**Hand-over after the customer visit: foldable camera quadcopter**

The buyer supplies own-label toys to a large retail chain. He wants a small quadcopter that folds up, carries its own camera and streams the picture to a phone. Beginners will fly it, indoors and in calm gardens, never in rain. He expects 100,000 a year.

The chain reopens the price every spring and expects about 2 % off each time. The aircraft must cost no more than US$24 ex works, without the handset, which he already has (2.4 GHz).

What he needs:
- 15 minutes of hover on one charge. His battery papers cover 3.7 V packs only, and he will print 23 W in hover on the box.
- It must still climb with the pack half empty.
- Under 250 g ready to fly with guards on, to stay in the light class.
- Open, with guards, within 400 x 400 mm, so that it passes through a doorway with room to spare.
- Folded, within the existing carton insert: 200 x 140 x 60 mm. The guards have their own pocket.
- Packs and guards change by hand, without tools. A propeller changes with one small screwdriver.
- The pack charges within six hours from any 5 V, 0.5 A port, through the micro-USB lead that he already packs.
- The camera can be aimed anywhere from level to straight down before take-off, and must not touch the floor.
- It should survive flying into a wall at 10 km/h. Broken arms were his main cause of returns.

Our side: we are a plastics moulder with a hand assembly line. The toolroom builds moulds with three side cores at most. The line presses, plugs and drives screws, but nobody there can adjust or align parts one by one.

The designer's answer:

**Power comes first**

Fifteen minutes at 23 W from 3.7 V means 23 / 3.7 = 6.2 A, or 1.55 Ah. A 2.0 Ah pouch cell gives that with 22 % left over. It weighs 36 g, so I plan for an aircraft of about 200 g, which is 0.49 N of lift per rotor.

Large, slow propellers need the least power. At 140 mm across, the disc is 0.0154 m², and the ideal power is 0.49^1.5 / √(2 × 1.2 × 0.0154) = 1.8 W per rotor. At 100 mm it would be 1.4 times as much. I estimate that the real propeller takes 5.7 mN m at 5,500 rpm, or 3.3 W.

The price decides the motor. Four brushless motors need three-phase bridges with 24 transistors in all; brushed ones need four. I take the 8.5 x 20 mm coreless brushed motor, at 16,000 rpm/V and 0.6 mN m/A. Driving the propeller directly, it would need 5.7 / 0.6 = 9.5 A against a peak rating of 3.2 A. So there is a gear pair of 9 and 53 teeth, 5.9 : 1. Now hover takes 5.7 / (5.9 × 0.9 × 0.6) = 1.8 A, or about 2.0 A with the motor's own friction. The motor sees 32,400 / 16,000 + 2.0 × 0.35 = 2.7 V, so it is switched on 74 % of the time. Four motors then draw 5.9 A, and the video module brings it to 6.2 A.

**Getting four rotors into the carton**

The rotors stand 179 mm apart across the body and 183 mm along it, which leaves 39 mm between neighbouring discs. With fixed arms the pods alone would be 207 mm wide, against the insert's 140 mm. Arms that fold down on level pins fail too: 49 mm of arm and 14 mm of pod make 63 mm, more than the insert's 60 mm.

So each arm turns on an upright pin in a fork of the hull. The front arms swing back and the rear ones forward, 133° each, until they lie along the body with 3 mm between the front and rear pods. The folded rotor axes are then only 31 mm apart, so a rigid 140 mm propeller would hit its neighbour's hub if laid along the body, and overhang the insert if laid across it. Each blade therefore has its own pivot, 7.5 mm from the shaft, and the spin flings it straight.

The pivot is a hollow 6 mm post on the lower shell. An arm stands on it by itself until the roof's pilot enters the post and one screw draws the fork together. An acetal leaf drops into notches in the arm's root, open and folded. Each rotor's reaction torque, 8.8 mN m at peak, pushes its arm toward folding, so the leaf has to resist it. I estimate its hold at 0.04 to 0.06 N m once the plastic has crept.

The arm is a hollow ABS beam 6.4 mm deep with 1.3 mm walls, closed from below, with crossed braces against twist. Four wires run through it to a 3 A plug on the flight board. They pass the pivot on the outside of the fold, so folding only winds them round its boss, and an arch of slack in the hull gives the length.

**A pod that nobody has to adjust**

The gears need 12.4 mm centres, and the line can't set them. One moulding in glass-filled nylon therefore holds the motor and both bronze bushes. The mould fixes the centres, and the stiff nylon stands the motor's heat. The gear is acetal and the pinion nylon, since unlike plastics wear each other less. The rotor shaft is hardened stainless steel, 2 mm where it runs.

The motor hangs upright inside the landing leg, so the leg both houses it and lifts the camera off the floor. It gives off 2.0² × 0.35 + 0.2 × 2.0 = 1.8 W in hover, friction included. Slots in the pod let the rotor's wash through, and the pod's lower half uses all three permitted side cores for them.

**Hull, pack and camera**

At this volume every plastic piece is injection moulded. The hull is two ABS shells with 1.2 mm walls, parted so that both open straight up and down. Twelve screws enter from below. The blades and guards are polypropylene, which bends before it snaps.

A bare pouch on a flying lead would be cheaper, but beginners would dent it. I shut the cell in a welded case that slides in from the tail onto a blade plug. A sprung hook holds it, released by a tab that I estimate needs 3 N. The charge board sits in the pack's nose, so the pack charges only when it is out of the aircraft.

Aiming before take-off needs no servo. The camera head turns on two stubs in a tray under the nose, held by two rubber rings squeezed from 1.0 to 0.8 mm. The hood's corner swings 13.4 mm from an axis 17 mm up, so it clears a flat floor by 3.6 mm at the worst angle.

The guards can't fold into the insert, so they plug into the pods on barbed prongs. Their rims stand 34 mm outside the blade tips, which is their room to give way at a wall.

**Building and mending it**

Pinion goes on motor, and gear on shaft; then bushes, motor and shaft go into the carrier with one clip. The carrier drops into the arm's upper half, the gear lid snaps on, and the pod's lower half closes with three screws. The flight board is screwed into the lower shell, the arms are set on their posts and plugged in, and the roof follows with its leaves and lamps. Then come the camera tray, propellers, pack and guards. Gluing lenses and lamps, soldering the pack's leads and welding its case are beyond the line's usual work; who does them has to be settled.

A propeller comes off with one cross screw. Motors are wear parts. There is no plug in the pod, so changing one means opening the hull and fitting a wired arm. That saves four connectors and costs service time.

**Against the hand-over note**

- 15 minutes: to be tested. On paper, 2.0 Ah / 6.6 A = 18 minutes to empty at 208 g.
- 3.7 V and 23 W: the voltage is met. The power comes to 22.9 W at 200 g with the video module alone; the flight board's 0.06 A makes it 23.2 W, the lamps add to that, and all of it rests on an estimated propeller torque. With its wires the aircraft weighs 208 g and takes 5.9 × 1.04^1.5 + 0.3 = 6.6 A, or 24 W: missed. The pieces must lose more than 8 g, and also whatever stronger arms and forks add; which of them can has to be worked out. To be tested.
- Climb on a half-empty pack: I estimate 6,400 rpm, which gives (6,400 / 5,500)² = 1.35 times the hover thrust, or 1.30 times at 208 g. To be tested.
- Under 250 g: met as drawn, at 208 g. The target weight is 200 g; my sum of the pieces alone comes to that, and the wires add about 8 g. That leaves 42 g under this limit, but the 23 W leave none of it for the stronger arms and forks.
- Open size: met, 393 x 385 mm over the guards, of 400 x 400.
- Folded size: met, about 174 x 127 x 51 mm with the blades laid back over the arms, of 200 x 140 x 60.
- Hand changes and one-screw propeller: met by layout; the pull forces are to be tested. I estimate 20 N for a guard.
- Charging: 2.0 / 0.5 = 4 hours plus the final taper, so within six. To be tested.
- Camera: met, level to 90° down, clear of the floor.
- Wall at 10 km/h: missed, and my main worry. The energy is ½ × 0.2 × 2.8² = 0.8 J. A knock that folds an arm meets little resistance. One that drives it against its open stop loads the arm in twist, and I estimate that arm and fork yield from 15 N at the hub. A stiffer arm would cost weight and flight time. Stopping the aircraft with 15 N takes 0.8 / 15 = 0.053 m, and the guard has only 34 mm to give, so I expect damage. With 14 mm to give, its push would rise to 2 × 0.8 / 0.014 = 114 N. With 34 mm, if it bends through all of them, it still rises to 2 × 0.8 / 0.034 = 47 N, three times what arm and fork bear. They must be strengthened for that: the arm's section and the fork's cheeks and post have to be worked out, and then tried against a wall. The guards also have to suit their carton pocket, whose size the buyer must give.
- US$24: not costed. Brushed motors, four-transistor drive, moulded pieces and a hand-set camera all serve it. It has to be priced piece by piece before release, with the 2 % off each spring.
- Picture to the phone, and his handset: not shown. The Wi-Fi module and the radio have to be tried together, and the buyer must give the handset's protocol.

The motors also run close to their limit: 5.7 mN m at the rotor in hover, or 5.9 at 208 g, against a rated 6.0. They will run hot, and above 210 g they pass the rating: their temperature and brush life have to be worked out, and a larger motor chosen if they fail.

The model below has neither the stronger arms and forks nor the lighter pieces yet. Both change moulds, so both hold up its release.

design.py (build123d, millimetres) builds the pieces and their assembly, and ends with product, the parts list, where each made piece names the folder of its shop programs. Its other words: bodies: what moves as one, the first standing still; joins: how the copies of a body hold; joints: a tree, each at 0 in the pose drawn; after: joints that move first; holds_by: the pair that keeps a setting, or hand, or load; stops: copies that meet at the end of a range; couples: gears, screws, belts and cables; followers: pushed along until they touch; cables: drawn only; order: each copy with the way it comes from, and how far; show: about six seconds of the product at work; comes_out: pulls right out; bends: pressed aside as the other moves; limbs: a latch, tab or flap that bends as part of its piece; yearly: how many are made in a year; spec: the ratings, loads, sizes and flows of such a product; drives: what moves each axis; balances: it walks, flies, swims or balances. Part 1 of 3:

FILE: design.py
"""Folding camera quadcopter with four geared, brushed rotors. The nose points to -y, the left side is +x."""

import math
from functools import cache

from build123d import *


CUT, KEEP = Mode.SUBTRACT, Mode.INTERSECT
UP = (Align.CENTER, Align.CENTER, Align.MIN)
WALL, THIN, DRAFT, GAP = 1.2, 1.0, 1.0, 0.2  # hull wall, wall of small cases, draft, running gap

# Axes
PIVOT_X, PIVOT_Y, ARM_ANGLE, ARM_LENGTH, FOLD = 49, 64, 34, 49, 133
TILT_Y, TILT_Z, TILT_NOW, TILT_MOST = -79.5, 17, 30, 90  # camera, in degrees below level
PIN_R, BLADE_SWING = 7.5, (-107, 113)  # a blade folds back and forward until it meets the hub
ROTOR_POSE = {"FL": (105, -32, -46), "FR": (112, 2, -6), "RL": (97, 22, 39), "RR": (100, -51, -26)}  # the hub, then each blade on it

# Self-tapping screws: size, pilot hole, clearance hole, counterbore, boss
BIG, SMALL, TINY = (1.7, 1.3, 2.0, 3.6, 3.4), (1.4, 1.1, 1.7, 3.0, 3.2), (1.2, 0.95, 1.25, 2.5)

# Hull: outlines are the left half, at the seam
SEAM_Z, BELLY_Z, UNDER_Z = 26.2, 11.2, 20
CROWN = [(-97, 39.9), (-20, 41.4), (60, 39.6)]
SPINE, SPINE_DRAFT = [(21, -73.5), (24.7, -68), (24.7, 0), (24.2, 42), (21, 55.5)], 15
HEAD, HEAD_DRAFT = [(6, -95.3), (16.7, -93.9), (29.6, -78.8), (33, -30), (19, -9.5)], 2
FACET = [(16.5, -93.4, 40.1), (29, -78.5, 36), (32.5, -30, 36)]
CHIN_Y, CHIN_ANGLE, CHIN_RIM = -64, 20.5, 1.6
RAMP_Y, RAMP_ANGLE = 35, 26
SHOULDER, SHOULDER_TOP = [(14, 22), (20, 24.5), (32, 36.5), (31, 49), (22, 55.3), (14, 52)], [(20, 25, 37.8), (32, 35, 35.2), (31, 48, 34.8)]
GUSSET, GUSSET_TOP = [(26, -46), (36, -46), (36, -41), (32.2, -30.5), (26, -30.5)], [(32.5, -30, 35.6), (36, -41, 32.8), (31.7, -45, 32.8)]
LUG_R, LUG_TOP, LUG_EDGE = 9.7, 32.4, 1
LUGS = {"front": (32, 5, 4.5), "rear": (43, 8.5, 0)}  # length behind the pivot, flare of the open and of the closed side
HULL_SCREWS = [(13.8, -86.2, 31.7), (26, -40, 28.5), (18.4, 4, 24.6), (20.2, 51, 25)]  # with the height at which the bosses meet
POST_D, POST_Z, PILOT_D, THRUST_D = 6, (22.5, 30.4), 3.6, 8.2  # the lower shell's hollow pivot post, the roof's pilot in it, the faces that the arm turns between
CHEEK_RIBS, RIB, BUTTRESS_X = [(5.5, -16), (2.2, -13), (-2.2, -9), (-5.5, -5)], 1.1, 21.4  # in a fork: place across and inner end
WINDOW, WINDOW_BROW, LENS_DEPTH, LAMP_AT = (-7.4, 7.8), 1.5, 3.2, (1.5, 33.2)  # nose windows, along their facet
GRILLE, GRILLE_SLOTS, GRILLE_PITCH = (-9, 23.5), 9, 2.85
BUTTON_Y, BUTTON_SIZE = -18, (12, 5.6)
SWITCH_SIZE, SWITCH_TRAVEL, BUTTON_PLAY = (4.2, 3.2, 2.5), 0.15, 0.25  # PTS810 tact switch
BUTTON_TRAVEL = BUTTON_PLAY + SWITCH_TRAVEL
BAY_Y, BAY_HALF, BAY_DRAFT, RAIL_X, SILL_Y, SILL_Z = 50, 16.9, 14, 10, 46, 22.3
DUCT_X, DUCT_Z, DUCT_Y = (20.3, 22.9), (24.6, 27.1), (-9, 4, 19)  # the rear arms' wires run beside the bay, shut in between ribs of both shells

# Arm and pod: the rotor axis is the origin, +x points outward
ARM_Z0, ARM_Z1, ARM_WALL, ROOT_R, ARM_TAPER, HEEL, HEEL_Y = 23, 29.4, 1.3, 8.7, 1, 4.4, 9.4
CEILING, POD_WALL = ARM_Z1 - WALL, 1.1
POD_R, POD_TOP, WELL_R, LOBE_R, LOBE_WELL_R = 14.1, 34.5, 12.4, 7, 5.7
LEG_X, LEG_R, LEG_Z, FOOT_D, FOOT_STEM = -12.8, (7.5, 6.2), 1, 8.6, 5
BOWL = [(ARM_Z0, 0, POD_R), (19, -0.7, 13.2), (14, -3.2, 11.1), (9.5, -7, 8.6), (6, -11.2, 6.2)]  # height, centre, radius
FLAT_AT, FLAT_ANGLE, POD_LENS, POD_WINDOW = (3.8, 0, 13), 38, (7.2, 6.4), (5, 4.6)  # the slanted face and its lens, in plan
ARM_SCREW_X, POD_SCREW = -25.5, (6, 8.3)
BRACE_X, BRACE_T, WIRE_Y, WIRE_D, WIRE_GAP = -36.5, 1.6, -4.8, 1.1, 1.0  # the crossed braces in the arm, which hold its four wires lightly to the cover
ROOT_WINDOW, ROOT_WINDOW_Z, WIRE_POST = (-11, 3.8, -7.2, 11), 26.4, (-13, -2.2)  # about the pivot: the wires' way out, open and folded, and the post that keeps them in it
SIDE_VENTS, LEG_VENT, VENT_W = [(-9.2, 13, 21.3), (-4, 16, 21.3)], (3.8, 12.5, 21), 1.2  # place, from, to
SOCKET_HALF, SOCKET_TOP, CHANNEL_X = 6.4, 27, (0, 8)  # the guard's socket, and the ribs that guide its prongs
SOCKET_FLOOR = {1: ARM_Z0, -1: ARM_Z0 + 0.8}  # one prong is lower than the other, so that the guard can't go in upside down

NOSE_AT, NOSE_R, PRELOAD, NOTCHES = (1.3, 8.1), 1, 0.7, [(0, 30), (FOLD, 60)]  # notches, folded and open: turn, slope of the flanks
LEAF_Y, LEAF, LEAF_Z, ANCHOR, KEY, EYE_WALL = 8.9, (1.2, 2.4), (ROOT_WINDOW_Z, 30.8), (17.9, 13.6), (3, 6.5), 1.4  # the leaf's thickness at its tip and root

# Rotor drive
MODULE, PINION_TEETH, GEAR_TEETH, SHIFT, BACKLASH = 0.4, 9, 53, 0.25, 0.09
MOTOR_X = -MODULE * (PINION_TEETH + GEAR_TEETH) / 2
MOTOR_D, MOTOR_LENGTH, MOTOR_SHAFT = 8.5, 20, 1.2  # 8520 coreless motor
DECK_Z, MOTOR_SOCKET_Z, TOWER_Z = CEILING + WALL, 20, 20
SHAFT_D, KNURL_D, END_D, SHAFT_Z, BUSH = 2, 2.2, 1.85, (18, 43.2), (4, 3, 5, 0.5)  # bush: outside, length, flange
CLIP_Z, GROOVE = 19, (1.5, 0.45)  # for DIN 6799 1.5
GEAR_Z, GEAR_HUB_Z, PINION_Z, PRESS = (30.4, 32.8), (30, 34), (29.9, 33.3), 0.04
LID_Z, HOOK_Z = (34.5, 35.8), 24.6
LAMP_BOARD_Z, LAMP_BOARD, LAMP_BOARD_T, LAMP_WIRE_AT = 21.6, (4.4, 21), 1.0, (1, 3)

# Propeller: a blade's origin is its pin, +x its span
HUB_SIZE, HUB_Z, ROOT_Z, ROOT_GAP, HUB_TOP, STEM_D, STEM_Z, PIN_D = (12, 4.9), 44.4, (45.8, 48.6), 0.1, 51, 5.6, 36.4, 2.8
BLADE_ROWS = [(-7, 47.2, 8, 1.6, 0.3, 7.6, -11.3), (4, 47.1, 16, 1.6, 0.6, 7.6, -11.3), (15, 46.7, 20, 1.5, 0.9, 7.6, -11.2), (27, 46.2, 19, 1.4, 1.1, 7.4, -9.9), (39, 45.6, 17, 1.3, 1.1, 6.7, -8.3),
              (52, 44.9, 15, 1.2, 1.1, 5.8, -6.5), (65, 44.2, 13, 1.0, 1.1, 4.9, -4.7)]  # span, height, pitch, thickness, camber, leading and trailing edge
LEADING = [(5.6, 2.6), (10, 6), (17, 7.6), (28, 7.4), (44, 6.4), (61, 5.2)]
TRAILING = [(61, -5.2), (44, -7.6), (28, -9.8), (16, -11.2), (10.5, -10.3), (7.4, -6.8), (6.2, -2.6)]
BLADE_LENGTH, EYE_R, BOSS_LENGTH = 62.5, 3.7, 12.5
AEROFOIL, BLADE_EDGE = [(-0.03, 0), (0.08, 0.7), (0.3, 1), (0.6, 0.9), (0.87, 0.62), (1.03, 0.04)], 0.25  # share of the chord, and of the thickness over that of the edge
HUB_SCREW_AT, HUB_PLAY = (2.2, 0, 40), 0.06  # the hub slips on, and a screw goes across it and the shaft

# Guard
RIM_R, RIM_Z, RIM_ARC, RIM_SIZE = 105.7, 53.6, 74, (2.7, 4.9)  # 34 mm outside the blade tips, to give way at a wall
STRUT_Z, STRUT_SIZE, STRUT_ANGLE, STRUT_ROOT, ELBOW_R = 26.4, (2.2, 4.2), 22, (12.2, 9.8), 89.5
STRUT_TOP = (RIM_R - 0.4, RIM_Z - 0.7)
SADDLE_R, SADDLE_ARC, SADDLE_H, GRIP_X, GRIP_HALF = 17.2, 88, 5.6, 22.5, 3.2
STRUT_PADS, PAD = (10, 29, 48, 67), (4, 1.6, 0.5)  # under each strut, from its root
PRONG_X, PRONG, BARB, BARB_BACK = (-3.8, 11.9), (1.9, 3), 0.8, 55  # tip and root, and the width at each; a pull of about 20 N cams the two barbs in

# Camera
BARREL_R, BARREL_HALF, HOOD_HALF, HOOD_LENGTH, HOOD_DRAFT, STUB_D, HEAD_SCREW_X = 7.6, 9, 5.6, 12.5, 4, 4, 6
HEAD_WALL, CABLE_HALF, LEVEL_STOP = 1.15, 3.4, (4.2, 6.2)  # with the window for the flat cable, and the lugs beside it
TRAY_HALF, TRAY_Y, TRAY_Z, TRAY_EAR, EAR_Z = 14.6, (-71.5, -25), (10.4, TILT_Z), (17.2, -54.6), (12.2, 13.4)
TRAY_SEATS = [(9.4, 10.6, TRAY_Y[1] - 1.6, TRAY_Y[1] + 2.6), (TRAY_HALF - 1.4, TRAY_HALF + 3.5, -66.6, -65.4)]  # the tray's rim bears on these, behind and ahead of its ears
CHEEK_X, CHEEK_R, CHEEK_Y, GROOVE_DEPTH = (BARREL_HALF + 0.8, 13.8), 7.2, -78.3, 1.5
WIFI_Y, WIFI_HALF, WIFI_Z, WIFI_SCREWS, WIFI_SOCKET = (-64, -30), 11, 14, [(8, -57), (-8, -38.5)], (-7.5, -60.8)

# Battery and flight board
CELL, CELL_Y, CASE_HALF, CASE_Y, CASE_Z, TAIL_Z = (30, 60, 10), -6.8, 16.45, (-16, 59.3), (24.9, 38.4), 18.6  # 103060 pouch cell, with 1.5 of room to swell
PROTECTION, POWER_LEAD_D = (18, 1.4, 6), 1.5  # the cell's protection board, and its two AWG 18 FEP leads
CASE_LEAD, WELD_RIDGE = 1.5, (0.5, 0.35)  # the chamfers of the pack's nose; the energy director's width and height
TONGUE_Y, TONGUE_HALF, TONGUE_T, HOOK, TAB_PROUD = (31, 55.4), 5, 1.5, 0.9, 1.2  # the pack's catch
CHARGER, CHARGER_T, THERMISTOR_X, USB_X, USB = (29.6, 11.3), 1.0, 7.3, 11, (7.5, 2.6, 4.9)  # the pack's charge board, and its upright micro-USB B socket
BOARD_HALF, BOARD_Y, BOARD_Z, BOARD_T, BOARD_SCREWS = 18, (-57, 1), 19.5, 1.0, [(14.5, -2.5), (14.5, -21)]
BOARD_TOP = BOARD_Z + BOARD_T
ARM_SOCKET_X, ARM_SOCKET_Y, SMALL_SOCKETS, PLUG_Y, BAROMETER_AT = 13.5, {"F": -47.5, "R": -32.5}, {"camera": (3.4, -53.5), "lamps": (-3.4, -53.5)}, -18.7, (-7, -5)
CONTACT_X, CONTACT_Z, CONTACT_Y, PLUG_HALF, FOAM, AERIAL_AT = 2.5, 30.5, -11, 2.2, (11, 2, 1), (8, -1)
FOAM_WINDOW, FOAM_RING_T = 5, 1.5


def sin(a):
    return math.sin(math.radians(a))


def cos(a):
    return math.cos(math.radians(a))


def tan(a):
    return math.tan(math.radians(a))


def polar(r, a):
    return r * cos(a), r * sin(a)


def both_sides(half):
    return [*half, *((-x, y) for x, y in reversed(half))]


def pairs(points):
    return [(side * x, *rest) for x, *rest in points for side in (1, -1)]


def oblong(x0, x1, y0, y1):
    return [(x0, y0), (x1, y0), (x1, y1), (x0, y1)]


def outline(corners, inset=0):
    """A polygon whose sides stand inset inside those through the corners."""
    points = [Vector(*p) for p in corners]
    if sum(a.cross(b).Z for a, b in zip(points, points[1:] + points[:1])) < 0:
        points.reverse()
    inward = [Vector(0, 0, 1).cross(b - a).normalized() for a, b in zip(points, points[1:] + points[:1])]
    with BuildSketch() as sketch:
        Polygon(*[p + (m + n) * (inset / (1 + m.dot(n))) for p, m, n in zip(points, inward[-1:] + inward, inward)], align=None)
    return sketch.sketch


def sector(r0, r1, a0, a1):
    """A part of a ring, as a function of the inset."""
    def shape(inset):
        with BuildSketch() as sketch:
            with BuildLine():
                arcs = [CenterArc((0, 0), r, a0 + math.degrees(inset / r), a1 - a0 - 2 * math.degrees(inset / r)) for r in (r0 + inset, r1 - inset)]
                Line(arcs[0] @ 0, arcs[1] @ 0)
                Line(arcs[0] @ 1, arcs[1] @ 1)
            make_face()
        return sketch.sketch
    return shape


def drafted(shape, z0, z1, draft=DRAFT, inset=0):
    """shape(inset), or a list of corners, carried from z0 to z1 and narrowing by the draft."""
    with BuildPart() as body:
        for z in (z0, z1):
            step = inset + abs(z - z0) * tan(draft)
            with BuildSketch(Plane.XY.offset(z)):
                add(shape(step) if callable(shape) else outline(shape, step))
        loft(ruled=True)
    return body.part


def rib(x0, x1, y0, y1, root, tip):
    """A rib that has these sizes at its tip."""
    return drafted(oblong(x0, x1, y0, y1), tip, root, -0.6)


def about(middle, width):
    return middle - width / 2, middle + width / 2


def block(x0, x1, y0, y1, z0, z1):
    with BuildPart() as body:
        with Locations((x0, y0, z0)):
            Box(x1 - x0, y1 - y0, z1 - z0, align=Align.MIN)
    return body.part


def post(d, root, tip, draft=0.6):
    """A round post or core pin along z, d across at its tip."""
    radii = (d / 2 + abs(tip - root) * tan(draft), d / 2)[::1 if tip > root else -1]
    with BuildPart() as body:
        with Locations((0, 0, min(root, tip))):
            Cone(*radii, abs(tip - root), align=UP) if draft else Cylinder(d / 2, abs(tip - root), align=UP)
    return body.part


def pilot(d, root, tip, lead):
    """A post with a lead-in chamfer at its tip."""
    shoulder = tip - math.copysign(1.5 * lead, tip - root)
    return turned([(0, root), (d / 2 + abs(shoulder - root) * tan(0.6), root), (d / 2, shoulder), (d / 2 - lead, tip), (0, tip)])


def turned(profile):
    """A body of revolution about z, from (radius, height) corners."""
    with BuildPart() as body:
        with BuildSketch(Plane.XZ):
            add(outline(profile))
        revolve(axis=Axis.Z)
    return body.part


def screw_seat(screw, outside, seat, top):
    """The counterbore and clearance hole of a screw that goes in along z from outside."""
    with BuildPart() as hole:
        add([post(screw[3], outside, seat), post(screw[2], seat, top, 0)])
    return hole.part


def plane_through(a, b, c):
    normal = (Vector(b) - Vector(a)).cross(Vector(c) - Vector(a))
    return Plane(a, z_dir=normal if normal.Z > 0 else -normal)


def across(corners, half):
    """An outline in y and z, carried across to each side."""
    with BuildPart() as body:
        with BuildSketch(Plane.YZ):
            add(outline(corners))
        extrude(amount=half, both=True)
    return body.part


def mirrored(shape, plane):
    with BuildPart() as other:
        add(shape)
        mirror(about=plane, mode=Mode.REPLACE)
    return other.part


def left_and_right(shape):
    return [shape, shape.mirror(Plane.YZ)]


def chin_z(y):
    return UNDER_Z + (CHIN_Y - y) * tan(CHIN_ANGLE)


# Where things stand. FL and RR (hand A) fold anticlockwise and their rotors turn clockwise; FR and RL (hand B) are their mirror images.
ARMS = {"FL": (1, -1), "FR": (-1, -1), "RL": (1, 1), "RR": (-1, 1)}
HAND = {arm: -sx * sy for arm, (sx, sy) in ARMS.items()}
PIVOT = {arm: Pos(sx * PIVOT_X, sy * PIVOT_Y) * Rot(0, 0, math.degrees(math.atan2(sy * sin(ARM_ANGLE), sx * cos(ARM_ANGLE)))) for arm, (sx, sy) in ARMS.items()}
POD = {arm: PIVOT[arm] * Pos(ARM_LENGTH, 0) for arm in ARMS}
ROTOR = {arm: Pos(POD[arm].position) * Rot(0, 0, ROTOR_POSE[arm][0]) for arm in ARMS}
BLADE = {(arm, k): ROTOR[arm] * Rot(0, 0, 180 * (k - 1)) * Pos(PIN_R, 0) * Rot(0, 0, ROTOR_POSE[arm][k]) for arm in ARMS for k in (1, 2)}
CAMERA = Pos(0, TILT_Y, TILT_Z) * Rot(90 + TILT_NOW, 0, 0)  # its +z is the line of sight
FOLDED, FLIP = Rot(0, 0, FOLD), Rot(180, 0, 0)
HUB_SCREW = Pos(*HUB_SCREW_AT) * Rot(0, 90, 0)
CHARGER_PLANE = Plane((0, CONTACT_Y + CHARGER_T, CASE_Z[0] + THIN + CHARGER[1] / 2), x_dir=(1, 0, 0), z_dir=(0, -1, 0))  # the charge board stands across the pack, its parts facing forward
CHIN = Plane((0, CHIN_Y, UNDER_Z), x_dir=(1, 0, 0), z_dir=(0, sin(CHIN_ANGLE), cos(CHIN_ANGLE)))
FLAT = Plane(FLAT_AT, x_dir=(cos(FLAT_ANGLE), 0, sin(FLAT_ANGLE)), z_dir=(sin(FLAT_ANGLE), 0, -cos(FLAT_ANGLE)))
NOSE_WAY = (Vector(HEAD[2]) - Vector(HEAD[1])).normalized()
NOSE = Plane((Vector(HEAD[1]) + Vector(HEAD[2])) / 2 - NOSE_WAY.cross(Vector(0, 0, 1)) * 0.25, x_dir=NOSE_WAY, z_dir=NOSE_WAY.cross(Vector(0, 0, 1)))  # the left window: +y is up, +z out
NOSE_RIGHT = Plane((-NOSE.origin.X, NOSE.origin.Y, 0), x_dir=(NOSE_WAY.X, -NOSE_WAY.Y, 0), z_dir=(-NOSE.z_dir.X, NOSE.z_dir.Y, 0))


def on_lugs(shape):
    """A feature of the front left fork, about its pivot, at all four forks."""
    other = shape.mirror(Plane.XZ)
    return [PIVOT[arm] * (shape if HAND[arm] > 0 else other) for arm in ARMS]


# ---------------------------------------------------------------- hull

def tongue(r, length, flare_left, flare_right):
    """A round end about the origin, and two sides that spread from it toward -x."""
    a, b = polar(r, 90 - flare_left), polar(r, flare_right - 90)
    with BuildSketch() as sketch:
        with BuildLine():
            ThreePointArc(b, (r, 0), a)
            Polyline(a, (-length, a[1] + (length + a[0]) * tan(flare_left)), (-length, b[1] - (length + b[0]) * tan(flare_right)), b)
        make_face()
    return sketch.sketch


def lug(end, inset):
    length, open_side, closed_side = LUGS[end]
    with BuildPart() as body:
        add([drafted(lambda i: tongue(LUG_R - i, length, open_side, closed_side), SEAM_Z, z, 2, inset) for z in (LUG_TOP - inset, UNDER_Z + inset)])
        if not inset:
            levels = body.edges().group_by(Axis.Z)
            fillet([e for e in levels[0] + levels[-1] if e.center().X > 1 - length], LUG_EDGE)
    return body.part


@cache
def hull(inset=0):
    """The hull's outer form; with an inset, the room inside it."""
    with BuildPart() as head:
        add([drafted(both_sides(HEAD), SEAM_Z, z, HEAD_DRAFT, inset) for z in (45, UNDER_Z + inset)])
        split(bisect_by=CHIN.offset(inset))
    with BuildPart() as keel:
        add(drafted(both_sides(SPINE), SEAM_Z, BELLY_Z + inset, SPINE_DRAFT, inset))
        split(bisect_by=Plane((0, RAMP_Y, BELLY_Z), z_dir=(0, -sin(RAMP_ANGLE), cos(RAMP_ANGLE))).offset(inset))
    with BuildPart() as shoulder:
        add(drafted(SHOULDER, SEAM_Z + 3, 39, 3, inset))
        split(bisect_by=plane_through(*SHOULDER_TOP).offset(-inset), keep=Keep.BOTTOM)
    with BuildPart() as gusset:
        add([drafted(GUSSET, SEAM_Z, 38, 2, inset), drafted(GUSSET, SEAM_Z, UNDER_Z + inset, 14, inset)])
        split(bisect_by=plane_through(*GUSSET_TOP).offset(-inset), keep=Keep.BOTTOM)
    with BuildPart() as body:
        add([head.part, drafted(both_sides(SPINE), SEAM_Z, 45, SPINE_DRAFT, inset)])
        with BuildSketch(Plane.YZ):
            with BuildLine():
                arc = ThreePointArc(*[(y, z - inset) for y, z in CROWN])
                Polyline(arc @ 1, (CROWN[-1][0], 0), (CROWN[0][0], 0), arc @ 0)
            make_face()
        extrude(amount=50, both=True, mode=KEEP)
        for side in (1, -1):
            split(bisect_by=plane_through(*[(side * x, y, z) for x, y, z in FACET]).offset(-inset), keep=Keep.BOTTOM)
        add([keel.part, *left_and_right(PIVOT["FL"] * lug("front", inset)), *left_and_right(PIVOT["RR"] * lug("rear", inset)),
             *left_and_right(shoulder.part), *left_and_right(gusset.part)])
    return body.part


def below_seam():
    """All that lies under the seam, which is level and rises with the chin."""
    knee = CHIN_Y - (SEAM_Z - CHIN_RIM - UNDER_Z) / tan(CHIN_ANGLE)
    top = chin_z(HEAD[0][1]) + CHIN_RIM
    return across([(-130, -30), (130, -30), (130, SEAM_Z), (knee, SEAM_Z), (HEAD[0][1], top), (-130, top)], 100)


@cache
def fork_slot():
    """The room that an arm sweeps in its fork. Its two ends are the arm's stops."""
    side = [(FOLDED * Pos(t, ROOT_R - t * tan(ARM_TAPER))).position for t in (0, 35)]
    corner = side[0] + (side[1] - side[0]) * ((-HEEL - side[0].X) / (side[1].X - side[0].X))
    plan = [(-HEEL, -14), (14, -14), (14, 24), (side[1].X + 3, 24), (side[1].X, side[1].Y), (corner.X, corner.Y)]
    with BuildPart() as slot:
        add([drafted(plan, SEAM_Z, z, 3, -0.2) for z in (ARM_Z1 + GAP, ARM_Z0 - GAP)])
    return slot.part


def window_outline(drop=0):
    """A nose window on its facet: it follows the seam below and the roof above."""
    def at(a):
        return NOSE.from_local_coords((a, 0, 0))
    roof = plane_through(*FACET)
    tops = [roof.origin.Z - (at(a) - roof.origin).dot(Vector(roof.z_dir.X, roof.z_dir.Y, 0)) / roof.z_dir.Z - WINDOW_BROW for a in WINDOW]
    sills = [chin_z(at(a).Y) + CHIN_RIM - drop for a in WINDOW]
    lean = [(top - sill) * tan(4) for top, sill in zip(tops, sills)]
    return [(WINDOW[0] - lean[0], sills[0]), (WINDOW[1] + lean[1], sills[1]), (WINDOW[1], tops[1]), (WINDOW[0], tops[0])]


def nose_windows():
    return left_and_right(NOSE.location * drafted(window_outline(3), -2, 3, 0))


def bay_mouth(z):
    """The notch in the tail that the battery's end fills, from the seam up or down to z."""
    return drafted(oblong(-BAY_HALF, BAY_HALF, BAY_Y, 75), SEAM_Z, z, 2.3 if z > SEAM_Z else BAY_DRAFT)


def fork_stops(root):
    """The ribs that the arm's heel meets when it is open, and its side when it is folded"""
    return [rib(-HEEL - 1.7, -HEEL - 0.25, -LUG_R - 1, -7.75, root, SEAM_Z), FOLDED * rib(BUTTRESS_X, BUTTRESS_X + RIB, ROOT_R - GAP, ROOT_R + 5, root, SEAM_Z)]


def make_upper_shell():
    x, y = KEY[0] / 2, KEY[1] / 2
    with BuildPart() as fork:
        add([post(THRUST_D, LUG_TOP, ARM_Z1 + GAP), *fork_stops(38)])
        add([rib(end, LUG_R, *about(at, RIB), LUG_TOP, ARM_Z1 + GAP + 0.1) for at, end in CHEEK_RIBS])
        add(FOLDED * rib(BUTTRESS_X, BUTTRESS_X + RIB, 4, ROOT_R, LUG_TOP, ARM_Z1 + GAP + 0.1))  # ties the cheek's rim to the stop
        add(post(POST_D + 0.3, ARM_Z1, LUG_TOP), mode=CUT)
        add(pilot(PILOT_D, LUG_TOP, POST_Z[0], 0.3))
        add(post(BIG[1] + 0.05, LUG_TOP, POST_Z[0], -0.55), mode=CUT)
        with Locations(FOLDED * Pos(*ANCHOR)):  # the detent's hollow key, with a lead-in and a shoulder
            add([rib(-x, x, -y, y, 38, LEAF_Z[0] + 0.8), drafted(oblong(-x, x, -y, y), LEAF_Z[0] + 0.8, LEAF_Z[0], 20), rib(-x - 1.2, x + 1.2, *about(0, RIB), 38, LEAF_Z[1])])
            add(drafted(oblong(-x, x, -y, y), LEAF_Z[0], 38, 0.6, 0.85), mode=CUT)
    with BuildPart() as inside:
        add(on_lugs(fork.part))
        add([Pos(x, y) * post(BIG[4], 42, z) for x, y, z in pairs(HULL_SCREWS)])
        add(left_and_right(rib(DUCT_X[0], 26, *about(DUCT_Y[2] - 1.5, RIB), 42, DUCT_Z[1])))  # a gusset closes the wires' duct
        for y in (CASE_Y[0] + 6, SILL_Y - 8):  # four low pads hold the pack down
            add(left_and_right(rib(*about(RAIL_X, RIB), *about(y, 6), 42, CASE_Z[1] + GAP / 2)))
        back = PLUG_Y - PLUG_HALF - GAP
        stop = rib(*about(6.5, RIB), back - 2.5, CASE_Y[0], 42, CONTACT_Z + 0.5) - drafted(oblong(0, 10, back, 0), CONTACT_Z, CONTACT_Z + 3)
        add(left_and_right(stop))  # two stepped ribs back the battery's plug, and stop the pack
        for a0, a1 in ((WINDOW[0] - 5, WINDOW[0] - 0.7), (WINDOW[1] + 0.7, WINDOW[1] + 5)):
            add(left_and_right(NOSE.location * Rot(-90, 0, 0) * rib(a0, a1, 2.4, 2.4 + RIB, 42, 32.5 - a0 * 0.2)))
        add([Pos(x, y) * post(BIG[1] + 0.1, min(z + 14.4, 40), z, -0.55) for x, y, z in pairs(HULL_SCREWS)], mode=CUT)  # cored down to the roof
        add(hull(WALL / 2), mode=KEEP)
    with BuildPart() as shell:
        add(hull())
        add([hull(WALL), below_seam(), bay_mouth(45), *on_lugs(fork_slot()), *nose_windows()], mode=CUT)
        add(inside.part)
    return shell.part


def tray_opening():
    with BuildPart() as opening:
        add(drafted(oblong(0.3 - TRAY_HALF, TRAY_HALF - 0.3, -80, TRAY_Y[1] - 0.3), 25, 0, -3))
        add(across([(-82, 30), (-82, chin_z(-82)), (CHIN_Y - 5, chin_z(CHIN_Y - 5)), (CHIN_Y - 5, 30)], 20), mode=CUT)
    return opening.part


def belly_holes():
    """What is sunk into the lower shell from outside."""
    x, y = TRAY_EAR
    with BuildPart() as ear:
        with BuildSketch(Plane.XY.offset(BELLY_Z - 1)):
            with Locations((x - 2, y)):
                SlotCenterToCenter(4, 5)
        extrude(amount=EAR_Z[1] - BELLY_Z + 1)
        with Locations((x, y)):
            add(post(SMALL[1], EAR_Z[1], BOARD_Z, 0))
    return [tray_opening(), *left_and_right(ear.part), *on_lugs(screw_seat(BIG, UNDER_Z - 1, POST_Z[0] - THIN, POST_Z[0])),
            *(Pos(x, y) * screw_seat(BIG, BELLY_Z - 1, z - WALL, z) for x, y, z in pairs(HULL_SCREWS))]


def make_lower_shell():
    floor = BELLY_Z + WALL
    with BuildPart() as fork:
        add([post(THRUST_D, UNDER_Z, ARM_Z0 - GAP), pilot(POST_D, ARM_Z0 - GAP, POST_Z[1], 0.4), *fork_stops(UNDER_Z - 2)])
        add([rib(-22.5, LUG_R, at - RIB / 2, at + RIB / 2, UNDER_Z, ARM_Z0 - GAP - 0.1) for at, _ in CHEEK_RIBS])
        add(rib(-22.6, -18, CHEEK_RIBS[0][0] - WALL / 2, CHEEK_RIBS[0][0] + WALL / 2, UNDER_Z, SEAM_Z))  # keeps the detent on its key
        add(Pos(*WIRE_POST) * post(2, UNDER_Z, SEAM_Z - GAP))
    with BuildPart() as rail:  # the pack slides on these, and their ends ramp it up
        add(rib(*about(RAIL_X, 0.9), BOARD_Y[1] + 2, BAY_Y - 0.5, BELLY_Z, CASE_Z[0] - 0.1))
        split(bisect_by=Plane((0, SILL_Y, CASE_Z[0] - 0.1), z_dir=(0, sin(30), cos(30))), keep=Keep.BOTTOM)
    with BuildPart() as seats:
        for plan in TRAY_SEATS:
            add(left_and_right(rib(*plan, floor - 0.3, TRAY_Z[1] + 1.8)))
        add(split(tray_opening(), Plane.XY.offset(TRAY_Z[1] + 0.1), Keep.BOTTOM, mode=Mode.PRIVATE), mode=CUT)
    with BuildPart() as inside:
        add(on_lugs(fork.part))
        add([Pos(x, y) * post(BIG[3] + 2, BELLY_Z, z) for x, y, z in pairs(HULL_SCREWS)])
        add([Pos(x, y) * post(SMALL[4], BELLY_Z, BOARD_Z) for x, y in pairs([*BOARD_SCREWS, TRAY_EAR])])
        add(left_and_right(block(TRAY_HALF, 23, TRAY_EAR[1] - 3.5, TRAY_EAR[1] + 3.5, BELLY_Z, EAR_Z[1] + THIN)))
        for y in DUCT_Y:  # the duct's floor, a finger on its inner side, and a wall between the wires' slack and the pack
            add(left_and_right(rib(BOARD_HALF + 0.5, 26, *about(y, 0.9), BELLY_Z, DUCT_Z[0])))
        for wall in (rib(BOARD_HALF + 0.5, DUCT_X[0], *about(DUCT_Y[0], 0.9), DUCT_Z[0], 30), rib(BAY_HALF + 0.1, DUCT_X[0], *about(DUCT_Y[2], 0.8), BELLY_Z, 30),
                     rib(BAY_HALF + 0.1, BAY_HALF + 0.9, DUCT_Y[2], SILL_Y + 1.5, BELLY_Z, 30)):
            add(left_and_right(wall))
        add(left_and_right(rail.part))
        add(rib(-RAIL_X, RAIL_X, SILL_Y, SILL_Y + WALL, BELLY_Z, SILL_Z))
        add(rib(-13.5, 13.5, 6.5, 7.4, BELLY_Z, floor + 2))
        add(hull(WALL / 2), mode=KEEP)
    with BuildPart() as grille:
        with BuildSketch(Plane.XY.offset(BELLY_Z - 1)):
            with Locations((0, sum(GRILLE) / 2)), GridLocations(GRILLE_PITCH, 0, GRILLE_SLOTS, 1):
                Rectangle(1.2, GRILLE[1] - GRILLE[0])
            with Locations(*pairs([(15.6, 0.6)])):
                Circle(0.7)
            with Locations((0, BUTTON_Y)):
                RectangleRounded(BUTTON_SIZE[0] + 2 * GAP, BUTTON_SIZE[1] + 2 * GAP, 1.5 + GAP)
        extrude(amount=WALL + 1)
    with BuildPart() as shell:
        add(hull())
        add(below_seam(), mode=KEEP)
        add([hull(WALL), bay_mouth(15), *on_lugs(fork_slot()), grille.part], mode=CUT)
        add(inside.part)
        with Locations(*pairs([(6.7, GRILLE[1] + 5.5)])):  # two studs and a pip behind the grille
            add(turned([(0, BELLY_Z), (2.8, BELLY_Z), (2.2, BELLY_Z - 0.6), (1.2, BELLY_Z - 1), (0, BELLY_Z - 1)]))
        with Locations((0, GRILLE[1] + 5.5)):
            add(post(1.6, BELLY_Z, BELLY_Z - 0.5, 40))
        add([*belly_holes(), *on_lugs(post(PILOT_D + 0.3, POST_Z[1], POST_Z[0])),
             *(Pos(x, y) * post(SMALL[1], BOARD_Z, BOARD_Z - 5, 0) for x, y in pairs(BOARD_SCREWS))], mode=CUT)
        add(seats.part)
        # two fingers close the grooves that the camera's stubs lie in
        add(left_and_right(rib(CHEEK_X[0] + 0.15, CHEEK_X[0] + GROOVE_DEPTH - 0.25, TILT_Y - 1.6, TILT_Y + 1.6, chin_z(TILT_Y) + 0.65, TILT_Z + STUB_D / 2 + 0.1)))
    return shell.part


def make_nose_lens_left():
    frame = window_outline()
    with BuildPart() as lens:
        add(drafted(frame, -LENS_DEPTH, 0, 0, 0.1))
        add(drafted(frame, 0, THIN - LENS_DEPTH, 15, THIN), mode=CUT)
        for a, out in zip(WINDOW, (-1, 1)):  # tabs behind the wall
            middle = sum(z for b, z in frame if b * out > 0) / 2
            add(block(*sorted((a - 0.4 * out, a + 1.4 * out)), middle - 1.6, middle + 1.6, -2.3, -1.35))
        with Locations(LAMP_AT):  # socket for a 3 mm lamp
            add(post(5, -LENS_DEPTH, -LENS_DEPTH - 4.4))
            add(post(3.05, -LENS_DEPTH - 4.4, -LENS_DEPTH), mode=CUT)
    return lens.part


def make_nose_lens_right():
    return mirrored(make_nose_lens_left(), Plane.YZ)


def make_detent_spring():
    """A tapered leaf whose nose drops into the arm's root when open and when folded. It is drawn unloaded"""
    def plan(inset):
        half, face, end = KEY[0] / 2 + EYE_WALL - inset, LEAF_Y + inset, 2 * ANCHOR[1] - LEAF_Y - inset
        with BuildSketch() as sketch:
            with BuildLine():
                nose = CenterArc(NOSE_AT, NOSE_R - inset, 180, 180)
                Polyline(nose @ 1, ((nose @ 1).X, face), (ANCHOR[0] + half, face), (ANCHOR[0] + half, end), (ANCHOR[0] - half, end),
                         (ANCHOR[0] - half, LEAF_Y + LEAF[1] - inset), ((nose @ 0).X, LEAF_Y + LEAF[0] - inset), nose @ 0)
            make_face()
        return sketch.sketch
    def eye(inset):
        with BuildSketch() as sketch:
            with Locations(ANCHOR):
                Rectangle(KEY[0] + 0.15 - 2 * inset, KEY[1] + GAP - 2 * inset)
                with GridLocations(KEY[0] + 1.05, KEY[1] - 1.4, 2, 2):  # crush ribs, 0.15 tight on the key both ways
                    Circle(0.6 + inset, mode=CUT)
                with GridLocations(0, KEY[1] + 1.05, 1, 2):
                    Circle(0.6 + inset, mode=CUT)
        return sketch.sketch
    middle, crest = sum(LEAF_Z) / 2, NOSE_AT[1] - NOSE_R
    with BuildPart() as spring:
        add([drafted(plan, middle, z, 0.6) for z in LEAF_Z])
        add([drafted(eye, middle, z, -0.6) for z in LEAF_Z], mode=CUT)
        for z, inward in zip(LEAF_Z, (1, -1)):  # the nose's lead-in, at both ends as the two hands share it
            add(across([(crest - 0.1, z), (crest + 0.75, z), (crest - 0.1, z + inward)], 4), mode=CUT)
    return spring.part


def make_power_button():
    with BuildPart() as button:
        with BuildSketch(Plane.XY.offset(BELLY_Z - BUTTON_TRAVEL)):  # flush when the switch bottoms
            RectangleRounded(*BUTTON_SIZE, 1.5)
        extrude(amount=WALL + BUTTON_TRAVEL)
        chamfer(button.edges().group_by(Axis.Z)[0], 0.3)
        with BuildSketch(Plane.XY.offset(BELLY_Z + WALL)):  # flange and stem
            RectangleRounded(BUTTON_SIZE[0] + 2.4, BUTTON_SIZE[1] + 2.4, 2)
        extrude(amount=THIN)
        with BuildSketch(Plane.XY.offset(BELLY_Z + WALL - 0.3)):
            RectangleRounded(BUTTON_SIZE[0] - 2.2, BUTTON_SIZE[1] - 2.2, 0.6)
        extrude(amount=2, mode=CUT)
        add(post(2.2, BELLY_Z, BOARD_Z - SWITCH_SIZE[2] - BUTTON_PLAY))
        add(block(-0.5, 0.5, -2, 2, BELLY_Z, BELLY_Z + WALL + THIN))
    return button.part


# ---------------------------------------------------------------- arms

def arm_plan(inset):
    """The arm from its round root into the pod."""
    return Pos(-ARM_LENGTH, 0) * Rot(0, 0, 180) * tongue(ROOT_R - inset, ARM_LENGTH - 4, -ARM_TAPER, -ARM_TAPER)


def arm_notches():
    """The guard's socket, and the window at the root that the wires leave by."""
    return [drafted(oblong(10, 18, -SOCKET_HALF, SOCKET_HALF), SOCKET_TOP, ARM_Z0 - 1, -3),
            Pos(-ARM_LENGTH, 0) * drafted(oblong(*ROOT_WINDOW), ARM_Z0 - 1, ROOT_WINDOW_Z, 3)]


def make_arm_top_a():
    with BuildPart() as beam:
        add(drafted(arm_plan, ARM_Z0, ARM_Z1))
        chamfer(beam.edges().group_by(Axis.Z)[-1], 0.4)
    with BuildPart() as ring:
        add([post(2 * POD_R, POD_TOP, ARM_Z0, -DRAFT), Pos(MOTOR_X, 0) * post(2 * LOBE_R, ARM_Z0 + 1, POD_TOP, DRAFT)])
        chamfer(ring.edges().group_by(Axis.Z)[-1], 0.4)
    with BuildPart() as braces:  # against twist
        add([Pos(BRACE_X, 0) * Rot(0, 0, turn) * rib(-10.3, 10.3, *about(0, BRACE_T), CEILING, ARM_Z0 + POD_WALL) for turn in (45, -45)])
        add(drafted(oblong(-ARM_LENGTH, 0, WIRE_Y - 2 * WIRE_D, WIRE_Y + 2 * WIRE_D), ARM_Z0 + POD_WALL + WIRE_GAP, ARM_Z0, -30), mode=CUT)
        add(rib(MOTOR_X - LOBE_R + 0.1, MOTOR_X - LOBE_WELL_R - 0.1, -7.6, 7.6, CEILING, SEAM_Z + GAP))
        for wall in (rib(MOTOR_X, -4.3, 6.8, 6.8 + RIB, CEILING, ARM_Z0), rib(-4.3 - RIB, -4.3, 7, WELL_R, CEILING, ARM_Z0)):  # they carry the arm's sides into the pod, and bear the carrier
            add([wall, wall.mirror(Plane.XZ)])
    with BuildPart() as arm:
        add([beam.part, ring.part])
        with Locations((-ARM_LENGTH, 0)):  # the heel meets the fork's wall when the arm is open
            add(drafted([(-HEEL, -HEEL_Y), (-1, -HEEL_Y), (5, 0.3 - ROOT_R), (5, -5), (-HEEL, -5)], ARM_Z0, ARM_Z1 - 0.6))
        add([drafted(arm_plan, ARM_Z0, CEILING, inset=ARM_WALL), post(2 * (POD_R - WALL), CEILING, ARM_Z0, -DRAFT),
             post(2 * WELL_R, POD_TOP, CEILING), Pos(MOTOR_X, 0) * post(2 * LOBE_WELL_R, POD_TOP, CEILING)], mode=CUT)
        add([braces.part, drafted(sector(11, POD_R - 0.6, -40, 40), CEILING, SOCKET_TOP, 0)])  # the ledge under the motor carrier
        add([drafted(sector(WELL_R, POD_R - 0.6, turn - 13, turn + 13), CEILING, HOOK_Z, 0.6) for turn in (90, 270)])  # pads for the lid's hooks
        add(Pos(-ARM_LENGTH, 0) * drafted(sector(ROOT_R - 2, ROOT_R - 1, 58, 232), CEILING, ROOT_WINDOW_Z, 0.6))  # backs the notches
        add(arm_notches(), mode=CUT)
        add([Pos(-ARM_LENGTH, 0) * post(THRUST_D, CEILING, ARM_Z0), Pos(ARM_SCREW_X, 0) * post(SMALL[4], CEILING, ARM_Z0 + 2.2)])
        add(Pos(ARM_SCREW_X, 0) * post(SMALL[1], ARM_Z0, ARM_Z1 - 0.7, 0), mode=CUT)
        with Locations((-ARM_LENGTH, 0)):  # the bore tapers with its post, and has a lead-in
            add([post(POST_D + GAP, ARM_Z0, ARM_Z1), post(POST_D + GAP, ARM_Z0, ARM_Z0 + 0.6, 30)], mode=CUT)
        seat = Vector(NOSE_AT[0], NOSE_AT[1] + PRELOAD)
        for turn, slope in NOTCHES:  # each flares at its top, where the detent's nose comes in
            flanks = [((NOSE_R / cos(slope) + y) / tan(slope), y) for y in (-NOSE_R - 0.05, 0.3)]
            with Locations(Pos(-ARM_LENGTH, 0) * Rot(0, 0, turn) * Pos(seat) * Rot(0, 0, -math.degrees(math.atan2(seat.X, seat.Y)))):
                add([drafted(both_sides(flanks), ROOT_WINDOW_Z - GAP, ARM_Z1, -0.6), drafted(both_sides(flanks), ARM_Z1 - 0.55, ARM_Z1 + 0.1, -40)], mode=CUT)
        with Locations((MOTOR_X - LOBE_R - 1.5, 2, ARM_Z1), (MOTOR_X - LOBE_R - 1.5, -2, ARM_Z1)):
            Box(1, 2, 2 * WALL, mode=CUT)
    return arm.part


def make_arm_top_b():
    return mirrored(make_arm_top_a(), Plane.XZ)


@cache
def bowl(inset=0):
    """The pod below the arm: a slanted bowl and the leg; with an inset, the room inside."""
    with BuildPart() as leg:
        with Locations((LEG_X, 0, LEG_Z)):
            Cone(LEG_R[1] - inset, LEG_R[0] - inset, ARM_Z0 - LEG_Z, align=UP)
        split(bisect_by=Plane.XY.offset(LEG_Z + inset)) if inset else fillet(leg.edges().group_by(Axis.Z)[0], 1)
    with BuildPart() as body:
        for z, x, r in BOWL:
            with BuildSketch(Plane((x, 0, z), x_dir=(-1, 0, 0))):
                Circle(r - inset * (1 + (ARM_Z0 - z) / 50))
        loft()
        split(bisect_by=FLAT.offset(-inset), keep=Keep.BOTTOM)
        if inset:  # the bowl's floor, where it stands out from the leg
            split(bisect_by=Plane.XY.offset(BOWL[-1][0] + inset))
        add(leg.part)
    return body.part


def pod_vents(way):
    """The slots that one side core forms: way 1 or -1 for those in the bowl's sides, 0 for the three in the leg."""
    y, z0, z1 = LEG_VENT
    if way:
        return [Rot(-90 * way, 0, 0) * drafted(oblong(x - VENT_W / 2, x + VENT_W / 2, -way * a, -way * b), 3, 20, -0.6) for x, a, b in SIDE_VENTS]
    return [Rot(0, -90, 0) * drafted(oblong(z0, z1, side * y - VENT_W / 2, side * y + VENT_W / 2), -LEG_X + 2, 26, -0.6) for side in (1, 0, -1)]


def oval_prism(size, z0=0, z1=ARM_Z0):
    with BuildPart() as body:
        with BuildSketch(Plane((FLAT_AT[0], 0, z0))):
            Ellipse(*size)
        extrude(amount=z1 - z0)
    return body.part


def pod_holes():
    """What is sunk into the arm's bottom from outside."""
    x, y = POD_SCREW
    return [*(Pos(x, side * y) * screw_seat(SMALL, 8, LAMP_BOARD_Z - POD_WALL, LAMP_BOARD_Z) for side in (1, -1)),
            Pos(ARM_SCREW_X, 0) * screw_seat(SMALL, ARM_Z0 - 1, ARM_Z0 + 1.2, ARM_Z0 + 2.2)]


def make_arm_bottom():
    x, y = POD_SCREW
    with BuildPart() as plate:
        add(drafted(arm_plan, ARM_Z0, ARM_Z0 + POD_WALL, 3, ARM_WALL + 0.1))
        add([block(LEG_X - 3, 0, -10, 10, ARM_Z0, ARM_Z1), Pos(LEG_X, 0) * post(2 * (LEG_R[0] - POD_WALL), ARM_Z1, ARM_Z0, 2),
             *(Pos(-ARM_LENGTH, 0) * room for room in (post(THRUST_D + 0.3, ARM_Z0, ARM_Z1, 0), drafted(sector(ROOT_R - 2 - GAP, ROOT_R, 62, 298), ARM_Z0, CEILING, -3)))], mode=CUT)
        add(Pos(ARM_SCREW_X, 0) * post(SMALL[3] + 2, ARM_Z0 + 0.5, ARM_Z0 + 2.2))
    with BuildPart() as bosses:
        add([Pos(x, side * y) * post(SMALL[3] + 1.9, 12, LAMP_BOARD_Z) for side in (1, -1)])
        for side, top in SOCKET_FLOOR.items():  # under the motor, and under the root and the tip of each of the guard's prongs
            add([rib(*about(MOTOR_X, RIB), *sorted((side * 3.3, side * 8)), LEG_Z, CEILING - MOTOR_LENGTH - 0.3),
                 rib(9.2, POD_R, *about(side * 5.1, RIB), 14, top), rib(PRONG_X[0] + 0.8, -0.6, *about(side * 5.4, RIB), 8, top)])
        add(bowl(POD_WALL / 2) + post(2 * POD_R - 1.4, ARM_Z0, CEILING, 0), mode=KEEP)
    with BuildPart() as pod:
        add(bowl())
        add([bowl(POD_WALL), oval_prism(POD_WINDOW), Pos(LEG_X, 0) * post(FOOT_STEM, 0, 4, 0)], mode=CUT)
        add([plate.part, bosses.part])
        add([*pod_holes(), *pod_vents(1), *pod_vents(-1), *pod_vents(0)], mode=CUT)
    return pod.part


def lens_dome(inset):
    """A barrel whose axis lies behind the pod's slanted face."""
    across_r, along_r, crown = 13, 27, 2.3
    with BuildPart() as dome:
        with BuildSketch(Plane.XY):
            with BuildLine():
                arc = CenterArc((0, across_r - along_r), along_r - inset, 55, 70)
                Polyline(arc @ 1, ((arc @ 1).X, 0), ((arc @ 0).X, 0), arc @ 0)
            make_face()
        revolve(axis=Axis.X)
    return FLAT.location * Pos(0, 0, crown - across_r) * dome.part


def make_pod_lens():
    with BuildPart() as cap:
        add(oval_prism(POD_LENS))
        split(bisect_by=FLAT)
    with BuildPart() as lens:
        add(oval_prism([r - 0.05 for r in POD_WINDOW]))  # spigot
        split(bisect_by=FLAT.offset(-1.8))
        add(cap.part)
        add(lens_dome(0), mode=KEEP)
        with BuildPart(mode=CUT):
            add(oval_prism([r - THIN for r in POD_WINDOW]))
            add(lens_dome(1.1), mode=KEEP)
    return lens.part


def make_foot():
    r, s, barb = FOOT_D / 2, FOOT_STEM / 2 + 0.1, LEG_Z + POD_WALL
    with BuildPart() as foot:
        add(turned([(0, 0), (r - 0.4, 0), (r, 0.4), (r, LEG_Z), (s, LEG_Z), (s, barb), (s + 0.25, barb + 0.05), (s + 0.25, barb + 0.3), (s - 0.4, barb + 1.1), (0, barb + 1.1)]))
    return foot.part

def make_motor_carrier():
    """One moulding holds the motor and both bushes, and so their centre distance"""
    x, y = POD_SCREW
    with BuildPart() as carrier:
        with BuildSketch(Plane.XY.offset(CEILING)):
            Circle(WELL_R - 0.1)
            Rectangle(30, 20.6, mode=KEEP)
            with Locations((MOTOR_X, 0)):
                Circle(LOBE_WELL_R - 0.1)
            with Locations((-3.5, 6.6), (-3.5, -6.6)):
                Circle(2.2, mode=CUT)
        extrude(amount=WALL)
        add([post(BUSH[0] + 2.3, CEILING, TOWER_Z, DRAFT), Pos(MOTOR_X, 0) * post(MOTOR_D + 2.4, CEILING, MOTOR_SOCKET_Z, DRAFT), rib(MOTOR_X + 5, -2.5, -0.6, 0.6, CEILING, 22),
             *(Pos(x, side * y) * post(SMALL[4], CEILING, LAMP_BOARD_Z + LAMP_BOARD_T, DRAFT) for side in (1, -1))])
        for side in (1, -1):  # the channels of the guard's prongs, whose barbs click round their inner ends
            add(rib(*CHANNEL_X, *about(side * (SOCKET_HALF + 0.05 + WALL / 2), WALL), CEILING, ARM_Z0))
        add([rib(*about(x, RIB), -SOCKET_HALF - 0.5, SOCKET_HALF + 0.5, CEILING, SOCKET_TOP) for x in (CHANNEL_X[0] - 0.4, CHANNEL_X[1] - 1)])
        with Locations((MOTOR_X, 0)):
            can = MOTOR_D / 2
            add(turned([(0, MOTOR_SOCKET_Z), (can + 0.1, MOTOR_SOCKET_Z), (can + 0.02, CEILING), (3, CEILING), (2.9, DECK_Z), (0, DECK_Z)]), mode=CUT)
            add(drafted(oblong(-can - 2, 1 - can, -1.6, 1.6), MOTOR_SOCKET_Z, ROOT_WINDOW_Z), mode=CUT)  # lets the motor's leads and cooling air by
            with PolarLocations(can + 0.5, 4, start_angle=45):  # crush ribs, 0.1 to 0.2 tight on the can
                add([post(1.08, CEILING, MOTOR_SOCKET_Z + 1, 0.5), post(0.5, MOTOR_SOCKET_Z + 1, MOTOR_SOCKET_Z, 16)])
        seat = (BUSH[0] - PRESS) / 2
        add(turned([(0, TOWER_Z), (seat + 0.3, TOWER_Z), (seat, TOWER_Z + 0.3), (seat, TOWER_Z + 2.8), (1.8, TOWER_Z + 2.8), (1.75, DECK_Z - 2.8), (seat, DECK_Z - 2.8), (seat, DECK_Z - 0.3), (seat + 0.3, DECK_Z), (0, DECK_Z)]), mode=CUT)
        add([Pos(x, side * y) * post(SMALL[1], LAMP_BOARD_Z, CEILING - 0.9, 0) for side in (1, -1)], mode=CUT)
    return carrier.part


def hook_wedge():
    """The width of the gear lid's hooks, which narrow toward their barbs."""
    return drafted(oblong(-2.3, 2.3, -20, 20), LID_Z[0] - 1, HOOK_Z - 2, 4)


def make_gear_lid():
    r = WELL_R - 0.1
    with BuildPart() as hooks:  # they thin toward their tips, which so pass between the well's wall and the gear's teeth
        add(turned([(r - POD_WALL, LID_Z[0] - 1), (r - 0.75, HOOK_Z - 1.4), (r + 0.05, HOOK_Z - 1.4), (r + 0.55, HOOK_Z - 0.4), (r + 0.55, HOOK_Z - 0.05), (r + 0.09, HOOK_Z - 0.05), (r, LID_Z[0] - 1)]))
        add(hook_wedge(), mode=KEEP)
    with BuildPart() as lid:
        with BuildSketch(Plane.XY.offset(LID_Z[0] - 1)):
            Circle(r)
            with Locations((MOTOR_X, 0)):
                Circle(LOBE_WELL_R - 0.1)
        extrude(amount=LID_Z[1] - LID_Z[0] + 1)
        chamfer(lid.edges().group_by(Axis.Z)[-1], 0.4)
        with BuildSketch(Plane.XY.offset(LID_Z[0])):
            Circle(r - POD_WALL)
            with Locations((MOTOR_X, 0)):
                Circle(LOBE_WELL_R - 0.1 - POD_WALL)
        extrude(amount=-1, mode=CUT)
        with BuildSketch(Plane.XY.offset(LID_Z[1])):
            Circle(1.5)
            with Locations((MOTOR_X - 0.4, 0)):
                Circle(1.6)
            with PolarLocations(0, 3):
                SlotArc(Edge.make_circle(8, start_angle=-28, end_angle=28), 2.4)
        extrude(amount=LID_Z[0] - LID_Z[1], mode=CUT)
        with BuildSketch(Plane.XY.offset(LID_Z[1])):
            Circle(10.4)
            Circle(5, mode=CUT)
        extrude(amount=-0.2, mode=CUT)
        add(turned([(1.5, LID_Z[1]), (5, LID_Z[1]), (4.6, LID_Z[1] + 0.2), (1.5, LID_Z[1] + 0.2)]))  # the collar under the hub
        for turn in (0, 135, 225):  # feet on the carrier
            add(drafted(sector(r - POD_WALL, r, turn - 6, turn + 6), LID_Z[0] - 1, DECK_Z, 0.6))
        add(hooks.part)
    return lid.part


def gear_outline(teeth, shift):
    """Involute teeth of 20 degrees, each flank one arc; a tooth points along +x."""
    pitch = MODULE * teeth / 2
    base, tip, root = pitch * cos(20), pitch + MODULE * (1 + shift), pitch - MODULE * (1.25 - shift)
    def involute(r):
        a = math.acos(min(base / r, 1))
        return math.tan(a) - a
    def half(r):
        return math.degrees((MODULE * (math.pi / 2 + 2 * shift * tan(20)) - BACKLASH / 2) / (2 * pitch) + involute(pitch) - involute(r))
    start = max(base, root)
    flank = (start, start + (tip - start) * 0.4, tip)
    with BuildSketch() as sketch:
        with BuildLine():
            for k in range(teeth):
                at, to = 360 * k / teeth, 360 * (k + 1) / teeth
                ThreePointArc(*[polar(r, at - half(r)) for r in flank])
                Line(polar(tip, at - half(tip)), polar(tip, at + half(tip)))
                ThreePointArc(*[polar(r, at + half(r)) for r in flank[::-1]])
                gap = [polar(r, at + half(r)) for r in sorted({start, root}, reverse=True)] + [polar(r, to - half(r)) for r in sorted({start, root})]
                Polyline(*gap)
        make_face()
    return sketch.sketch


def make_main_gear():
    with BuildPart() as gear:
        with BuildSketch(Plane.XY.offset(GEAR_Z[0])):
            add(gear_outline(GEAR_TEETH, -SHIFT))
            Circle(8.6, mode=CUT)
        extrude(amount=GEAR_Z[1] - GEAR_Z[0])
        with BuildSketch(Plane.XY.offset(GEAR_Z[0])):
            with PolarLocations(5.3, 6):
                Rectangle(7.4, 1.3)
        extrude(amount=1.6)
        add([post(4.6, GEAR_Z[0], GEAR_HUB_Z[1]), post(4.2, GEAR_HUB_Z[0], GEAR_Z[0], 0)])
        add(shaft_bore(KNURL_D, *GEAR_HUB_Z[::-1]), mode=CUT)
    return gear.part


def shaft_bore(d, mouth, end, play=-0.8 * PRESS):
    """A bore with its lead-in; a press fit on a knurl, unless it is given play."""
    r = (d + play) / 2
    return turned([(0, mouth), (r + 0.25, mouth), (r, mouth + math.copysign(0.3, end - mouth)), (r, end), (0, end)])


def make_pinion():
    with BuildPart() as pinion:
        with BuildSketch(Plane.XY.offset(PINION_Z[0])):
            add(gear_outline(PINION_TEETH, SHIFT))
        extrude(amount=PINION_Z[1] - PINION_Z[0])
        add(shaft_bore(MOTOR_SHAFT, *PINION_Z), mode=CUT)
    return pinion.part


def shaft_profile(finished=True):
    """The rotor shaft, or its blank before the groove is rolled and the journal ground."""
    e, r, k, (z0, z1), g = END_D / 2, SHAFT_D / 2, KNURL_D / 2, SHAFT_Z, CLIP_Z + 0.4
    groove = [(e, g - GROOVE[1]), (GROOVE[0] / 2, g - GROOVE[1]), (GROOVE[0] / 2, g), (e, g)]
    middle = [*groove, (e, g + 0.1), (r, g + 0.2), (r, GEAR_HUB_Z[0]), (k, GEAR_HUB_Z[0])] if finished else [(e, g + 0.1), (k, g + 0.4)]
    return [(0, z0), (e - 0.25, z0), (e, z0 + 0.3), *middle, (k, z1 - 0.3), (k - 0.25, z1), (0, z1)]


def make_rotor_shaft():
    """Hardened, ground where it runs, knurled under the gear, and drilled across for the hub's screw"""
    with BuildPart() as shaft:
        add(turned(shaft_profile()))  # the knurl is drawn smooth
        add(HUB_SCREW * post(TINY[2], 0, -STEM_D, 0), mode=CUT)
    return shaft.part


def make_lamp_board():
    with BuildPart() as board:
        with BuildSketch():
            SlotOverall(LAMP_BOARD[1], LAMP_BOARD[0], rotation=90)
            with Locations((0, POD_SCREW[1]), (0, -POD_SCREW[1])):
                Circle(SMALL[2] / 2, mode=CUT)
        extrude(amount=LAMP_BOARD_T)
    return board.part


# ---------------------------------------------------------------- propellers and guards

def hub_screw_hole():
    with BuildPart() as hole:
        with Locations(HUB_SCREW):
            add([post(TINY[3], 2, 0), post(TINY[1], 0, -HUB_SCREW_AT[0] - STEM_D / 2 - GAP, 0)])
    return hole.part


def make_hub():
    with BuildPart() as hub:
        with BuildSketch(Plane.XY.offset(HUB_Z)):
            Ellipse(*HUB_SIZE)
        extrude(amount=ROOT_Z[0] - ROOT_GAP - HUB_Z)
        add([post(STEM_D, HUB_Z, STEM_Z), post(4.4, HUB_Z, ROOT_Z[1] + ROOT_GAP)])
        for x in (PIN_R, -PIN_R):
            with Locations((x, 0)):
                add(turned([(0, HUB_Z), (PIN_D / 2, HUB_Z), (PIN_D / 2 - 0.05, ROOT_Z[1] + 0.7), (PIN_D / 2 - 0.35, ROOT_Z[1] + 1), (0, ROOT_Z[1] + 1)]))
        add([shaft_bore(KNURL_D, STEM_Z, SHAFT_Z[1], HUB_PLAY), hub_screw_hole(), post(SMALL[1], HUB_TOP, HUB_Z, 0)], mode=CUT)
    return hub.part


def make_hub_cap():
    z = ROOT_Z[1] + ROOT_GAP
    with BuildPart() as cap:
        for height, inset in ((z, 0), (z + 1.2, 0.05), (z + 1.9, 0.4), (HUB_TOP, 1.2)):
            with BuildSketch(Plane.XY.offset(height)):
                Ellipse(HUB_SIZE[0] - inset, HUB_SIZE[1] - inset)
        loft(ruled=True)
        add([screw_seat(SMALL, HUB_TOP, z + THIN, z), *(Pos(x, 0) * post(PIN_D + 0.05, z, z + 1.1, 0) for x in (PIN_R, -PIN_R))], mode=CUT)
    return cap.part


def camber_z(row, y):
    """The height of a blade's mean line."""
    _, z, pitch, _, camber, *_ = row
    return z + y * tan(pitch) - camber * ((y + 2) / 13) ** 2


def blade_sheet():
    """The twisted aerofoil that a blade's outline is cut from: its leading edge is then 0.5 thick, and its trailing edge 0.45, the least that fills."""
    with BuildPart() as body:
        for row in BLADE_ROWS:
            x, _, _, thick, _, lead, trail = row
            halves = [(lead + (trail - lead) * along, (BLADE_EDGE + (thick - BLADE_EDGE) * share) / 2) for along, share in AEROFOIL]
            with BuildSketch(Plane.YZ.offset(x)):
                with BuildLine():
                    upper, lower = (Spline(*[(y, camber_z(row, y) + way * half) for y, half in halves]) for way in (1, -1))
                    Line(upper @ 0, lower @ 0)
                    Line(upper @ 1, lower @ 1)
                make_face()
        loft()
    return body.part


@cache
def make_blade_b():
    """Turns anticlockwise: +y is its leading edge."""
    with BuildPart() as blade:
        with BuildSketch(Plane.XY.offset(38)):
            with BuildLine():
                Spline(*LEADING)
                ThreePointArc(LEADING[-1], (BLADE_LENGTH, 0), TRAILING[0])
                Spline(*TRAILING)
                Line(TRAILING[-1], LEADING[0])
            make_face()
        extrude(amount=16)
        add(blade_sheet(), mode=KEEP)
        with BuildSketch(Plane.XY.offset(ROOT_Z[0])):
            with BuildLine():
                CenterArc((0, 0), EYE_R, 90, 180)
                EllipticalCenterArc((0, 0), BOSS_LENGTH, EYE_R, start_angle=-90, arc_size=180)
            make_face()
            Circle(PIN_D / 2 + 0.1, mode=CUT)
        extrude(amount=ROOT_Z[1] - ROOT_Z[0])
    return blade.part


def make_blade_a():
    return mirrored(make_blade_b(), Plane.XZ)
